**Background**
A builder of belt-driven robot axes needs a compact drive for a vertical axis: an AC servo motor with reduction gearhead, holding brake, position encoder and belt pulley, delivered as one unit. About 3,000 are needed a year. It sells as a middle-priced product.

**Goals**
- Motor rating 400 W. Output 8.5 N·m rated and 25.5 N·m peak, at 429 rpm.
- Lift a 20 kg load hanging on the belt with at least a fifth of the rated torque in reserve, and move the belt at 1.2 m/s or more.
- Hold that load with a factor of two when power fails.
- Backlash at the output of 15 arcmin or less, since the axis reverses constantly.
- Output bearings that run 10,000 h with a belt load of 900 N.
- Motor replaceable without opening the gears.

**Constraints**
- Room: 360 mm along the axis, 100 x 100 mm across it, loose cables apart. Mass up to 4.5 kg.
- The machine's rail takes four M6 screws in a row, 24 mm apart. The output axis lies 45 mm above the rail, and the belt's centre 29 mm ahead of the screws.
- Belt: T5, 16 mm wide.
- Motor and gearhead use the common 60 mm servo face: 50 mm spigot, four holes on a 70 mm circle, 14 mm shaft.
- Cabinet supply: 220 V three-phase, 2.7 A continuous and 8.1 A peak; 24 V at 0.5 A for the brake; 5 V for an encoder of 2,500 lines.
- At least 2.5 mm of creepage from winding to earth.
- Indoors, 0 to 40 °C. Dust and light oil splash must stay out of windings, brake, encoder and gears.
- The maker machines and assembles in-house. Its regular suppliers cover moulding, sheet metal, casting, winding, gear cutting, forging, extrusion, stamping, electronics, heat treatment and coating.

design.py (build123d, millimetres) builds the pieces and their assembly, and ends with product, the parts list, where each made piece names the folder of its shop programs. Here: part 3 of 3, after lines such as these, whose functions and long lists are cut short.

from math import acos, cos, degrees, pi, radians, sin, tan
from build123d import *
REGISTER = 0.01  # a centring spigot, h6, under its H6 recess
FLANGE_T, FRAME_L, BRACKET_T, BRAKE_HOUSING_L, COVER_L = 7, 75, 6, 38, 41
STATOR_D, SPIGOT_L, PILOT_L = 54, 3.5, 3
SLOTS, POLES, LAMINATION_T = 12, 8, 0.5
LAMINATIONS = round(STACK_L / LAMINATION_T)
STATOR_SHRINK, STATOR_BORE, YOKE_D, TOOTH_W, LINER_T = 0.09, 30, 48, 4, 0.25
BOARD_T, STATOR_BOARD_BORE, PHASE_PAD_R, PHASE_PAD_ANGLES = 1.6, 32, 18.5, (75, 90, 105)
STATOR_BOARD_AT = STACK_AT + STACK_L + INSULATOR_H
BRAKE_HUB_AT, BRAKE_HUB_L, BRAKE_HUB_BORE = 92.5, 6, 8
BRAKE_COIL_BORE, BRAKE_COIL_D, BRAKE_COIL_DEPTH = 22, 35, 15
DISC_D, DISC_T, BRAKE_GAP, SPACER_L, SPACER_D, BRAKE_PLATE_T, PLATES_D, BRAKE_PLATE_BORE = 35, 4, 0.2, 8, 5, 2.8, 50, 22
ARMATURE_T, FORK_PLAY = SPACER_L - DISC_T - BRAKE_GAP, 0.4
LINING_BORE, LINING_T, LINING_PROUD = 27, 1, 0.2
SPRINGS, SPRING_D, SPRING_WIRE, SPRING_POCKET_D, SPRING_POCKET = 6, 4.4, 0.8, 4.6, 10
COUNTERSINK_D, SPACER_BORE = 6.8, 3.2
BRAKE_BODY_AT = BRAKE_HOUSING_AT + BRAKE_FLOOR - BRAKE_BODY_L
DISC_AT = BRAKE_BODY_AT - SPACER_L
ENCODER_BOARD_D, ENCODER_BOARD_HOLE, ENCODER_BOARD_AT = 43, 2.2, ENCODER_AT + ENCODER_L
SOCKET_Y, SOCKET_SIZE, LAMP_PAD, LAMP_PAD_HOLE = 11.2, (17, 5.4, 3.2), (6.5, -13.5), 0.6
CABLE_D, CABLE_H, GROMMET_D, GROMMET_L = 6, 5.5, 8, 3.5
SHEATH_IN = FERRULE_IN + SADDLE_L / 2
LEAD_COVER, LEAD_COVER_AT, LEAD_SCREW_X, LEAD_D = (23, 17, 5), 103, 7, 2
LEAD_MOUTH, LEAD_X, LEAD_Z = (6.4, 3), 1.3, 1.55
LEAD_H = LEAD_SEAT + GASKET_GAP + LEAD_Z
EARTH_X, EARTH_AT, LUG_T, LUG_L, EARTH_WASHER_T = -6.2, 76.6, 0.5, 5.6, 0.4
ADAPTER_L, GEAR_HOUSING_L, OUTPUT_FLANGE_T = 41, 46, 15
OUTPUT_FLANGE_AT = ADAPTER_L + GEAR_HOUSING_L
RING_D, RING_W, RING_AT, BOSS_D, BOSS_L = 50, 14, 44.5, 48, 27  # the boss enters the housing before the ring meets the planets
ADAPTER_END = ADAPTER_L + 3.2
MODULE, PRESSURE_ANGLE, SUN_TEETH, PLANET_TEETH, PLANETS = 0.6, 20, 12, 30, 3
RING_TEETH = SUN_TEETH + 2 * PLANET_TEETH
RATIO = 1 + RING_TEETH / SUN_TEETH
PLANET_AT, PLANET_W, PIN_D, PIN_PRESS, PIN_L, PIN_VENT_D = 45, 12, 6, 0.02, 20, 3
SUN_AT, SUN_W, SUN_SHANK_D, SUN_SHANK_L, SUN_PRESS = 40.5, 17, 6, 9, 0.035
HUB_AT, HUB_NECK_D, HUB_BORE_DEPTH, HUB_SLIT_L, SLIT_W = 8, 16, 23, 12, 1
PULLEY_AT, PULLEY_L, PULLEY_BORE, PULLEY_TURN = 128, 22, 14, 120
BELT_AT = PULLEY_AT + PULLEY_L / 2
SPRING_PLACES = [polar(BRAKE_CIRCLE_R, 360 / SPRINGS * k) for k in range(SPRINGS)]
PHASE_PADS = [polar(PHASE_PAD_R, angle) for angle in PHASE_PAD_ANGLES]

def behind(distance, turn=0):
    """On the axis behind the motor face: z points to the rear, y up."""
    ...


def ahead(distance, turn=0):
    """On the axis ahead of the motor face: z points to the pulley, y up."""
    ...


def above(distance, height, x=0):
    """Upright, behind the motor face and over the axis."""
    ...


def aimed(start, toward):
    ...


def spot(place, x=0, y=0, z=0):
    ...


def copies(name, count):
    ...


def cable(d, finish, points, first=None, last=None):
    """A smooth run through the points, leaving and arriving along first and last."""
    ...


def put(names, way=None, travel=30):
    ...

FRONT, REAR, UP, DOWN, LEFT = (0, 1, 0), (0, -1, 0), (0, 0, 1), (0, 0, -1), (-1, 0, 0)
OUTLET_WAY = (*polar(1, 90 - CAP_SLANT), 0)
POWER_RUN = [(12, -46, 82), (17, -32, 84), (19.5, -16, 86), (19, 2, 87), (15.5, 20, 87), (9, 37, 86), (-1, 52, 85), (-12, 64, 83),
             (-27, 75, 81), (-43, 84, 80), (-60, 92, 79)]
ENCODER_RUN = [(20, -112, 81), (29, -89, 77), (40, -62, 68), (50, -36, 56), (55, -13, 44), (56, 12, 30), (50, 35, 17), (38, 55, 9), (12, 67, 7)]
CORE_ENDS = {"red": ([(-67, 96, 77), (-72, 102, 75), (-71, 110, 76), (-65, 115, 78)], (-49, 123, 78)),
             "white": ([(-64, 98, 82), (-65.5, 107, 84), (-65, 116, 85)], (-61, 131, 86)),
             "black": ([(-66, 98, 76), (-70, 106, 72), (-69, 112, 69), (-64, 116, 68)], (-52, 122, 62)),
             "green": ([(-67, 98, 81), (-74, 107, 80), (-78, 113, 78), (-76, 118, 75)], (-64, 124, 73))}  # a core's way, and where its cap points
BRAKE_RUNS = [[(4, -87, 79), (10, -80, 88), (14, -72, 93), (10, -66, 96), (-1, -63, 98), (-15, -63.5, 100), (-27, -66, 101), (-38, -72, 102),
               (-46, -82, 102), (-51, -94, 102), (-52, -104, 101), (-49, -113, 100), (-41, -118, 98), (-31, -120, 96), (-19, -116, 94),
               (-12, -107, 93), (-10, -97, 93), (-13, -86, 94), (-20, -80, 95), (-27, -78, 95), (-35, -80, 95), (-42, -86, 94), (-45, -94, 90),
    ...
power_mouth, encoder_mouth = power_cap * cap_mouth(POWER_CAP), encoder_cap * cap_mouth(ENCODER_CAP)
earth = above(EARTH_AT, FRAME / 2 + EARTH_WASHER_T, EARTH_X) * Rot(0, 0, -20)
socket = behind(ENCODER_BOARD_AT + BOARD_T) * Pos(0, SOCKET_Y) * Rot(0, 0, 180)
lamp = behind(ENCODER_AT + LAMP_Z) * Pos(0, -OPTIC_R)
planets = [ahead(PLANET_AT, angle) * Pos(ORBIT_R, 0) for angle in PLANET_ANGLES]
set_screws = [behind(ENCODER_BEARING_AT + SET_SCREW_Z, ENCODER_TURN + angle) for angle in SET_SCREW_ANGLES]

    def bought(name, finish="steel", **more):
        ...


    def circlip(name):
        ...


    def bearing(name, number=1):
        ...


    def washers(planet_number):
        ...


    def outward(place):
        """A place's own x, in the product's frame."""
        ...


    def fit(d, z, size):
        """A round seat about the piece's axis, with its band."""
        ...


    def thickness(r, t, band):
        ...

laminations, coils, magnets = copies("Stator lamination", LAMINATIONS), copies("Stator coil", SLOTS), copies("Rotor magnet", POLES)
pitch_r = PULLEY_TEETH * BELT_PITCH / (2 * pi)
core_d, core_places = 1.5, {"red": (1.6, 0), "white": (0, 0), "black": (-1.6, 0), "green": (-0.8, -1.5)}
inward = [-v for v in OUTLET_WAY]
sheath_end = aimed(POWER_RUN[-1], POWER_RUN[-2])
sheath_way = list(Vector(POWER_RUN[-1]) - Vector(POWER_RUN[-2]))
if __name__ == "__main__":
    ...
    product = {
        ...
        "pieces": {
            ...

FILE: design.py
            "Needle bearing": bought("caged needle bearing K 6 x 9 x 10 TN", grams=1.1),
            "Thrust washer": bought("hardened shim washer DIN 988 7 x 13 x 1.2", material="spring steel"),
            "Ring pin": bought("ISO2338 3x6"),
            "Key": bought("parallel key DIN 6885 A 5 x 5 x 16", material="steel C45"),
            "Lip seal": bought("radial shaft seal 17 x 35 x 5 FKM", "black rubber", material="rubber FKM"),
            "Adapter seal": bought("ORING 50x1", "black rubber"),
            "Flange seal": bought("ORING 48x1", "black rubber"),
            "Motor seal": bought("ORING 54x1", "black rubber"),
            "Bore circlip": circlip("circlip DIN 472 35 x 1.5"),
            "Flange circlip": circlip("circlip DIN 472 40 x 1.75"),
            "Adapter circlip": circlip("circlip DIN 472 37 x 1.5"),
            "Output circlip": circlip("circlip DIN 471 17 x 1"),
            "Hub circlip": circlip("circlip DIN 471 20 x 1.2"),
            "Shaft circlip": circlip("circlip DIN 471 15 x 1"),
            "Wave washer": bought("bearing preload wave washer 21 x 26 x 0.3, 2.5 high when free", material="spring steel", flexible=True),
            # Screws without a lock washer are set with thread locker, which also seals the outlet and lead cover screws; it has no join
            "Gearhead screw": bought("ISO4762 M4x70", "blackened steel"),
            "Plate screw": bought("ISO4762 M5x25", "zinc steel"),
            "End screw": bought("ISO4762 M5x16", "blackened steel"),
            "Clamp screw": bought("ISO4762 M4x16", "blackened steel"),
            "Motor screw": bought("ISO4762 M4x16", "zinc steel"),
            "Flange screw": bought("ISO4762 M3x10", "blackened steel"),
            "Tie screw": bought("ISO4762 M3x45", "blackened steel"),
            "Cover screw": bought("ISO4762 M3x16", "zinc steel"),
            "Tether screw": bought("ISO4762 M2.5x6"),
            "Brake plate screw": bought("ISO10642 M3x16", "blackened steel"),
            "Brake screw": bought("ISO10642 M3x10", "blackened steel"),
            "Pulley set screw": bought("ISO4026 M5x12", "blackened steel"),
            "Encoder set screw": bought("ISO4026 M3x4", "blackened steel"),
            "Board screw": bought("ISO7045 M2x5"),
            "Encoder screw": bought("ISO7045 M2x5"),
            "Earth screw": bought("ISO7045 M3x5", "zinc steel"),
            "Outlet screw": bought("ISO7045 M2.5x8", "blackened steel"),
            "Lead cover screw": bought("ISO7045 M2.5x10", "zinc steel"),
            "Earth washer": bought("serrated washer DIN 6798 A 3.2", "zinc steel", material="spring steel"),
            "Motor washer": bought("lock washer DIN 7980 4", "zinc steel", material="spring steel"),
            "Cover washer": bought("lock washer DIN 7980 3", "zinc steel", material="spring steel"),
            "Motor label": bought("blank self-adhesive label 36 x 46", "white plastic", material="PET"),
            "Rating label": bought("blank self-adhesive label 31 x 62", "white plastic", material="PET"),
            "Inspection sticker": bought("blank self-adhesive label, 12 round", "white plastic", material="PET"),
            "Gearhead label": bought("blank self-adhesive label 26 x 42", "#b9b6bf plastic", material="PET"),
        },

        "tolerances": {
            # Spigots that centre the rotor in the stator, and sun and carrier in the ring; stator and ring are shrunk into the same bores
            "Stator frame": {"features": [fit(STATOR_D, z, "H6") for z in (SPIGOT_L, FRAME_L / 2)]},
            "Motor flange": {"features": [fit(STATOR_D - REGISTER, FLANGE_T + SPIGOT_L / 2, "h6")]},
            "Bearing bracket": {"features": [fit(STATOR_D - REGISTER, -SPIGOT_L / 2, "h6")]},
            "Stator lamination": {"features": [fit(STATOR_D + STATOR_SHRINK, LAMINATION_T / 2, [-0.04, 0.04])]},
            "Gear housing": {"features": [fit(RING_D, RING_W / 2, "H6"), fit(BOSS_D, GEAR_HOUSING_L - BOSS_L / 2, "H6")]},
            "Adapter": {"features": [fit(RING_D - REGISTER, (ADAPTER_L + ADAPTER_END) / 2, "h6")]},
            "Output flange": {"features": [fit(BOSS_D - REGISTER, -BOSS_L / 2, "h6")]},
            # Press fits that carry torque
            "Input hub": {"features": [fit(SUN_SHANK_D, SUN_AT - HUB_AT - SUN_SHANK_L / 2, "H7")]},
            "Brake hub": {"features": [fit(BRAKE_HUB_BORE, BRAKE_HUB_L / 2, "H6")]},
            # With the friction disc, these set the brake's air gap
            "Brake spacer": thickness((SPACER_BORE + SPACER_D) / 4, SPACER_L, 0.02),
            "Armature": thickness(LINING_BORE / 2, ARMATURE_T, 0.01),
        },
        "bodies": {
            "frame": ["Mounting plate-1"],
            "output": ["Carrier shaft-1", *copies("Planet pin", PLANETS), *copies("Output bearing inner", 2),
                       "Inner spacer-1", "Output circlip-1", "Key-1", "Pulley-1", *copies("Pulley flange", 2), "Pulley set screw-1", "End cap-1", "End screw-1"],
            "rotor": ["Motor shaft-1", "Rotor core-1", *magnets, "Rotor band-1", "Front bearing inner-1", "Rear bearing inner-1", "Shaft circlip-1",
                      "Input hub-1", "Sun gear-1", "Clamp ring-1", "Clamp screw-1", "Input bearing inner-1", "Hub circlip-1", "Brake hub-1",
                      "Encoder shaft-1", *copies("Encoder set screw", 2), *copies("Encoder bearing inner", 2), "Disc hub-1", "Code disc-1",
                      "Friction disc-1", *copies("Brake lining", 2)],  # the friction disc also floats along its hub
            **{f"planet {k}": [f"Planet gear-{k}", f"Needle bearing-{k}", *washers(k)] for k in range(1, PLANETS + 1)},
            "armature": ["Armature-1"],
        },
        "joins": [
            ["Ring gear-1", "Gear housing-1", "press"], ["Ring pin-1", "Gear housing-1", "press"], ["Lip seal-1", "Output flange-1", "press"],
            *[[name, "Carrier shaft-1", "press"] for name in copies("Planet pin", PLANETS) + copies("Output bearing inner", 2)],
            # Oil-proof retaining compound on the recess's degreased rim, cured before the planet goes into the carrier
            *[[name, f"Planet gear-{k}", "glue"] for k in range(1, PLANETS + 1) for name in washers(k)],
            *[["Pulley-1", name, "stake"] for name in copies("Pulley flange", 2)],
            ["Sun gear-1", "Input hub-1", "press"], ["Input bearing inner-1", "Input hub-1", "press"],
            ["Clamp ring-1", "Input hub-1", "clamp"], ["Input hub-1", "Motor shaft-1", "clamp"],
            *[[name, "Motor shaft-1", "press"] for name in ("Rotor core-1", "Front bearing inner-1", "Rear bearing inner-1", "Brake hub-1")],
            *[[name, "Rotor core-1", "glue"] for name in magnets], *[["Rotor band-1", name, "glue"] for name in magnets],
            *[[a, b, "glue"] for a, b in zip(laminations, laminations[1:])],  # bonding varnish
            *[[name, "Stator frame-1", "press"] for name in laminations],  # shrunk in, with a heat-proof retaining compound on the stack
            *[[name, laminations[0], "glue"] for name in copies("Slot liner", SLOTS)],
            *[[*pair, "glue"] for pair in zip(copies("Slot wedge", SLOTS), copies("Slot liner", SLOTS))],
            ["End insulator-1", laminations[0], "glue"], ["End insulator-2", laminations[-1], "glue"],  # dipping varnish
            *[[name, "End insulator-1", "glue"] for name in coils],
            *[[name, "Stator board-1", "solder"] for name in coils],
            ["Brake coil-1", "Brake body-1", "glue"],  # potted
            *[[name, "Friction disc-1", "glue"] for name in copies("Brake lining", 2)],  # hot-bonded, then ground to the disc's thickness within 0.01
            *[[name, "Encoder shaft-1", "press"] for name in copies("Encoder bearing inner", 2)], ["Disc hub-1", "Encoder shaft-1", "glue"],
            *[[name, "Encoder body-1", "glue"] for name in copies("Encoder bearing outer", 2)],  # retaining compound, cured under preload
            ["Code disc-1", "Disc hub-1", "glue"], ["Encoder lamp-1", "Encoder body-1", "glue"],
            ["Board socket-1", "Encoder board-1", "solder"], ["Board plug-1", "Board socket-1", "press"],  # a friction lock that a finger pulls
            ["Power sleeve-1", "Stator frame-1", "glue"], ["Brake sleeve-1", "Brake housing-1", "glue"], ["Signal sleeve-1", "Encoder cover-1", "glue"],
            ["Grommet-1", "Power cap-1", "press"], ["Grommet-2", "Encoder cap-1", "press"],  # buttoned in by their beads
            ["Clamp plug-1", "Adapter-1", "press"],
            ["Motor label-1", "Stator frame-1", "glue"], ["Rating label-1", "Motor label-1", "glue"],
            ["Inspection sticker-1", "Encoder cap-1", "glue"], ["Gearhead label-1", "Adapter-1", "glue"],
        ],
        "joints": [
            {"name": "brake", "type": "slide", "on": "frame", "moves": "armature", "at": spot(behind(DISC_AT + DISC_T)), "axis": REAR, "range": [0, BRAKE_GAP]},
            {"name": "output", "type": "hinge", "on": "frame", "moves": "output", "at": spot(ahead(OUTPUT_FLANGE_AT)), "axis": FRONT, "after": {"brake": BRAKE_GAP}},
            {"name": "rotor", "type": "hinge", "on": "frame", "moves": "rotor", "at": spot(behind(0)), "axis": FRONT},
            *[{"name": f"planet {k}", "type": "hinge", "on": "output", "moves": f"planet {k}", "at": spot(place, z=PLANET_W / 2), "axis": FRONT}
              for k, place in enumerate(planets, 1)],
        ],
        "stops": [{"joint": "brake", "at": 0, "between": ["Armature-1", "Brake lining-2"]},
                  {"joint": "brake", "at": BRAKE_GAP, "between": ["Armature-1", "Brake body-1"]}],
        "couples": [
            {"follows": "rotor", "drive": "output", "ratio": RATIO, "between": ["Sun gear-1", "Planet gear-1"], "planet": True},
            *[{"follows": f"planet {k}", "drive": "output", "ratio": -RING_TEETH / PLANET_TEETH, "between": [f"Planet gear-{k}", "Ring gear-1"], "planet": True}
              for k in range(1, PLANETS + 1)],
        ],
        "springs": [{"copy": f"Brake spring-{k}", "from": ["frame", spot(behind(BRAKE_BODY_AT), x, y, SPRING_POCKET)],
                     "to": ["armature", spot(behind(BRAKE_BODY_AT), x, y, -BRAKE_GAP)]} for k, (x, y) in enumerate(SPRING_PLACES, 1)],
        "drives": [{"joint": "output", "by": [laminations[LAMINATIONS // 2], magnets[0]], "rated": 8.5, "peak": 25.5,
                    "speed": round(3000 * 6 / RATIO), "brake": True}],
        "tools": [{"on": "Pulley-1", "at": spot(ahead(BELT_AT), pitch_r), "payload_kg": 20}],  # hanging on the belt, it takes 70 % of the rated torque
        # Rails, all from the machine's cabinet:
        #   220 V three-phase, 2.7 A (peak 8.1): breaker > amplifier with overload cut-out > cable 4 x 0.5 mm2 > red U, white V, black W > stator board > 12 coils in star
        #   earth: green core > lug and screw of its own on the stator frame
        #   24 V, 0.5 A: fuse > brake relay > two white leads > brake coil
        #   5 V, 0.2 A: amplifier's encoder port > 15-way plug > shielded pairs > encoder board and lamp; A, B, Z, U, V, W return as RS-422
        #   The power cores end in the crimp caps that splice them to the machine's wiring.
        #   The machine's stop button drops the amplifier's contactor and the brake relay, and the springs close the brake.
        "cables": [
            cable(CABLE_D, "black rubber", [spot(power_mouth, z=-SHEATH_IN), spot(power_mouth), spot(power_mouth, z=3), *POWER_RUN]),
            *[cable(core_d, f"{colour} plastic", [spot(sheath_end, *core_places[colour]), *way, spot(aimed(way[-1], tip), z=5)], sheath_way)
              for colour, (way, tip) in CORE_ENDS.items()],
            *[cable(core_d, f"{colour} plastic", [spot(power_mouth, x, y, -SHEATH_IN), spot(above(71, 36.2, x)), spot(above(74.8, 34.4, x)),
                                                  spot(above(76.3, 30.2, x)), spot(above(76.5, 26, x)), spot(behind(STATOR_BOARD_AT + BOARD_T), *pad)], inward, (pad[0] / 15, 1, -1))
              for (colour, (x, y)), pad in zip(core_places.items(), PHASE_PADS)],
            cable(core_d, "green plastic", [spot(power_mouth, *core_places["green"], -SHEATH_IN), spot(earth, 0, LUG_L, 1.4)], inward, (-0.4, -1, -0.2)),
            cable(CABLE_D, "black rubber", [spot(encoder_mouth, z=-SHEATH_IN), spot(encoder_mouth), spot(encoder_mouth, z=3), *ENCODER_RUN], last=LEFT),
            *[cable(1.6, "grey plastic", [spot(encoder_mouth, 1.7 * k, 0, -SHEATH_IN),
                                          *[spot(above(at, height, 1.7 * k)) for at, height in ((156, 30), (158, 23), (161.5, 15), (163.5, 5), (160, -2), (155.4, 2.5))],
                                          spot(socket, -3 * k, SOCKET_SIZE[1] / 2 + 2, 1.6)], inward, UP) for k in (-1, 0, 1)],
            *[cable(0.6, finish, [spot(lamp, side * 1.25, 0, -3), *[spot(behind(at), side * x, y) for at, x, y in
                                                                    ((133, 1.5, -14.5), (130, 5, -15.5), (130.5, 7.3, -20), (135, 7.3, -22.8), (152.5, 6.5, -23), (157, 6.5, -18))],
                                  spot(behind(ENCODER_BOARD_AT + BOARD_T), side * LAMP_PAD[0], LAMP_PAD[1])], FRONT, FRONT)
              for side, finish in ((1, "red plastic"), (-1, "black plastic"))],
            *[cable(LEAD_D, "white plastic", [*[spot(above(at, height, side * LEAD_X)) for at, height in
                                                ((106, BRAKE_COIL_D / 2 - 0.2), (106.4, 24.4), (104.9, 29.5), (100.2, LEAD_H), (97, LEAD_H), (94, LEAD_H))], *run], UP)
              for side, run in zip((1, -1), BRAKE_RUNS)],
        ],
        "order": [
            {"group": "stator", "steps": [
                put(laminations[0]), *[put(name, REAR, 5) for name in laminations[1:]], put(copies("Slot liner", SLOTS), REAR, 50),
                put("End insulator-1", FRONT), put("End insulator-2", REAR), {"put": coils, "in_place": "wound"},
                put(copies("Slot wedge", SLOTS), REAR, 60), put("Stator board-1", REAR)]},
            {"group": "flange", "steps": [put("Motor flange-1"), put(bearing("Front"), REAR), put("Bore circlip-1", REAR), put("Motor seal-1", REAR)]},
            # The flange is pressed on by its bearing's inner ring, through the front opening
            {"group": "rotor", "steps": [
                put("Motor shaft-1"), put("Rotor core-1", REAR, 130), put(magnets, REAR, 130), {"put": ["Rotor band-1"], "in_place": "wound"},
                put(bearing("Rear"), REAR, 70), put("@flange", FRONT, 50), put("Shaft circlip-1", FRONT, 40)]},
            {"group": "disc", "steps": [put("Friction disc-1"), put("Brake lining-1", FRONT), put("Brake lining-2", REAR)]},
            {"group": "brake", "steps": [
                put("Brake body-1"), put("Brake coil-1", FRONT), put(copies("Brake spring", SPRINGS), FRONT), put(copies("Brake spacer", 3), FRONT),
                put("Armature-1", FRONT), put("@disc", FRONT), put("Brake plate-1", FRONT), put(copies("Brake plate screw", 3), FRONT),
                put("Brake housing-1", REAR, 50), put(copies("Brake screw", 3), REAR)]},
            {"group": "encoder board", "steps": [put("Encoder board-1"), put("Board socket-1", REAR)]},
            # The shaft stands on its collar while each bearing is pressed on by its inner ring
            {"group": "encoder spindle", "steps": [put("Encoder shaft-1"), put(bearing("Encoder", 1), REAR), put(bearing("Encoder", 2), REAR)]},
            {"group": "encoder", "steps": [
                put("Encoder body-1"), put("@encoder spindle", REAR), put("Encoder lamp-1", REAR),
                put("Disc hub-1", REAR), put("Code disc-1", REAR), put("@encoder board", REAR),
                put(copies("Board screw", 4), REAR), put("Tether-1", FRONT), put(copies("Encoder screw", 2), FRONT)]},
            # Each ferrule drops into its saddle; the cable is pushed through, and the ferrule crimped from below
            {"group": "power outlet", "steps": [put("Power cap-1"), put("Grommet-1", OUTLET_WAY), put("Cable ferrule-1", DOWN)]},
            {"group": "encoder outlet", "steps": [put("Encoder cap-1"), put("Grommet-2", OUTLET_WAY), put("Cable ferrule-2", DOWN)]},
            {"group": "motor", "steps": [
                put("Stator frame-1"), put("@stator", REAR, 80),
                # The power cores are soldered to the board through the frame's open rear, and their cap is closed at once
                put("Power sleeve-1", UP), put("Earth washer-1", UP), put("Earth lug-1", UP), put("Earth screw-1", UP), put("Power gasket-1", UP),
                put("@power outlet", UP), put(copies("Outlet screw", 4)[:2], UP), put("@rotor", FRONT, 150), put(copies("Flange screw", 4), FRONT),
                put("Wave washer-1", REAR, 60), put("Motor seal-2", REAR, 70), put("Bearing bracket-1", REAR, 70), put("Brake hub-1", REAR, 60),
                # With 24 V on its leads the brake's disc lies free, and drops over the hub's lead-in as the shaft is turned
                put("Motor seal-3", REAR, 60), put("@brake", REAR, 60), put(copies("Tie screw", 4), REAR, 70),
                # Phasing: direct current from U to V and W holds the rotor while the encoder's shaft is turned on the round stub to the
                # edge of track U; then the set screws are tightened, and the tether's slots trim the rest
                put("@encoder", REAR), put(copies("Tether screw", 2), REAR, 40),
                *[put(f"Encoder set screw-{k}", outward(place), 40) for k, place in enumerate(set_screws, 1)],
                # The encoder cable comes finished, with its cap; the board's plug passes gasket and cover end first
                {"put": ["Board plug-1"], "path": [[0, 0, -3.5], [0, -20, 0]]},
                put("Cover gasket-1", REAR, 40), put("Encoder cover-1", REAR, 40), put(copies("Cover washer", 4), REAR, 40), put(copies("Cover screw", 4), REAR, 60),
                put(["Brake sleeve-1", "Signal sleeve-1"], UP), put(["Encoder gasket-1", "Lead gasket-1"], UP),
                put("@encoder outlet", UP), put("Lead grommet-1", UP), put("Lead cover-1", UP),
                put(copies("Outlet screw", 4)[2:] + copies("Lead cover screw", 2), UP), put(["Motor label-1", "Inspection sticker-1"], UP)]},
            *[{"group": f"planet {k}", "steps": [put(f"Planet gear-{k}"), put(washers(k)[0], REAR),
                                                 put(f"Needle bearing-{k}", FRONT), put(washers(k)[1], FRONT)]} for k in range(1, PLANETS + 1)],
            {"group": "carrier", "steps": [
                put("Carrier shaft-1"), *[put(f"@planet {k}", outward(place)) for k, place in enumerate(planets, 1)], put(copies("Planet pin", PLANETS), REAR),
                put(bearing("Output", 1), FRONT, 92), put("Inner spacer-1", FRONT, 82)]},
            {"group": "ring", "steps": [put("Gear housing-1"), put("Ring pin-1", DOWN), put("Ring gear-1", REAR)]},
            {"group": "hub", "steps": [put("Input hub-1"), put("Sun gear-1", FRONT), put(bearing("Input"), REAR, 40), put("Hub circlip-1", REAR)]},
            {"group": "clamp", "steps": [put("Clamp ring-1"), put("Clamp screw-1", UP)]},
            {"group": "input", "steps": [
                put("Adapter-1"), put("@hub", FRONT, 50), put("Adapter circlip-1", FRONT), put("@clamp", REAR), put("Adapter seal-1", FRONT)]},
            {"group": "pulley", "steps": [put("Pulley-1"), put("Pulley flange-1", REAR), put("Pulley flange-2", FRONT)]},
            put("Output flange-1"), put(bearing("Output", 2), REAR, 62), put("Flange circlip-1", REAR, 52),
            put("@carrier", REAR, 102), put("Output circlip-1", FRONT, 60), put("Lip seal-1", FRONT, 60),
            put("Flange seal-1", REAR, 52), put("@ring", REAR, 62), put("Mounting plate-1", FRONT, 60), put(copies("Plate screw", 4), REAR, 82),
            put("@input", REAR), put(copies("Gearhead screw", 4), REAR, 102),
            put("@motor", REAR, 40), put(copies("Motor washer", 4), REAR, 170), put(copies("Motor screw", 4), REAR, 190),
            put("Clamp plug-1", UP),  # once the clamp is tight
            put("Key-1", outward(ahead(0, PULLEY_TURN))), put("@pulley", FRONT), put("End cap-1", FRONT), put("End screw-1", FRONT),
            put("Pulley set screw-1", outward(ahead(0, PULLEY_TURN))), put("Rating label-1", UP), put("Gearhead label-1", LEFT),
            put(copies("Crimp cap", 4), LEFT), put("Encoder plug-1", LEFT, 60),
        ],
        "show": [{"move": {"brake": BRAKE_GAP}, "seconds": 0.4}, {"move": {"output": 360}, "seconds": 2.2}, {"move": {"output": 180}, "seconds": 1.4},
                 {"move": {"output": 720}, "seconds": 2}, {"move": {"brake": 0}, "seconds": 0.4}],
        "carries": [{"on": ["Pulley-1"], "newtons": 900}],  # both spans of a belt that is tensioned for the peak pull of 843 N
        "stands": False,
        "mounted": ["Mounting plate-1"],
        "part_of": "belt-driven robot axis",
        "spec": {"grams": 3550,
                 "volts": 220, "watts": 400,
                 "mates": [["Motor flange-1", "PCD 70"], ["Output flange-1", "PCD 70"], ["Mounting plate-1", "M6"]],
                 "loads": [{"joint": "output", "newton_metres": 25.5}]},
    }
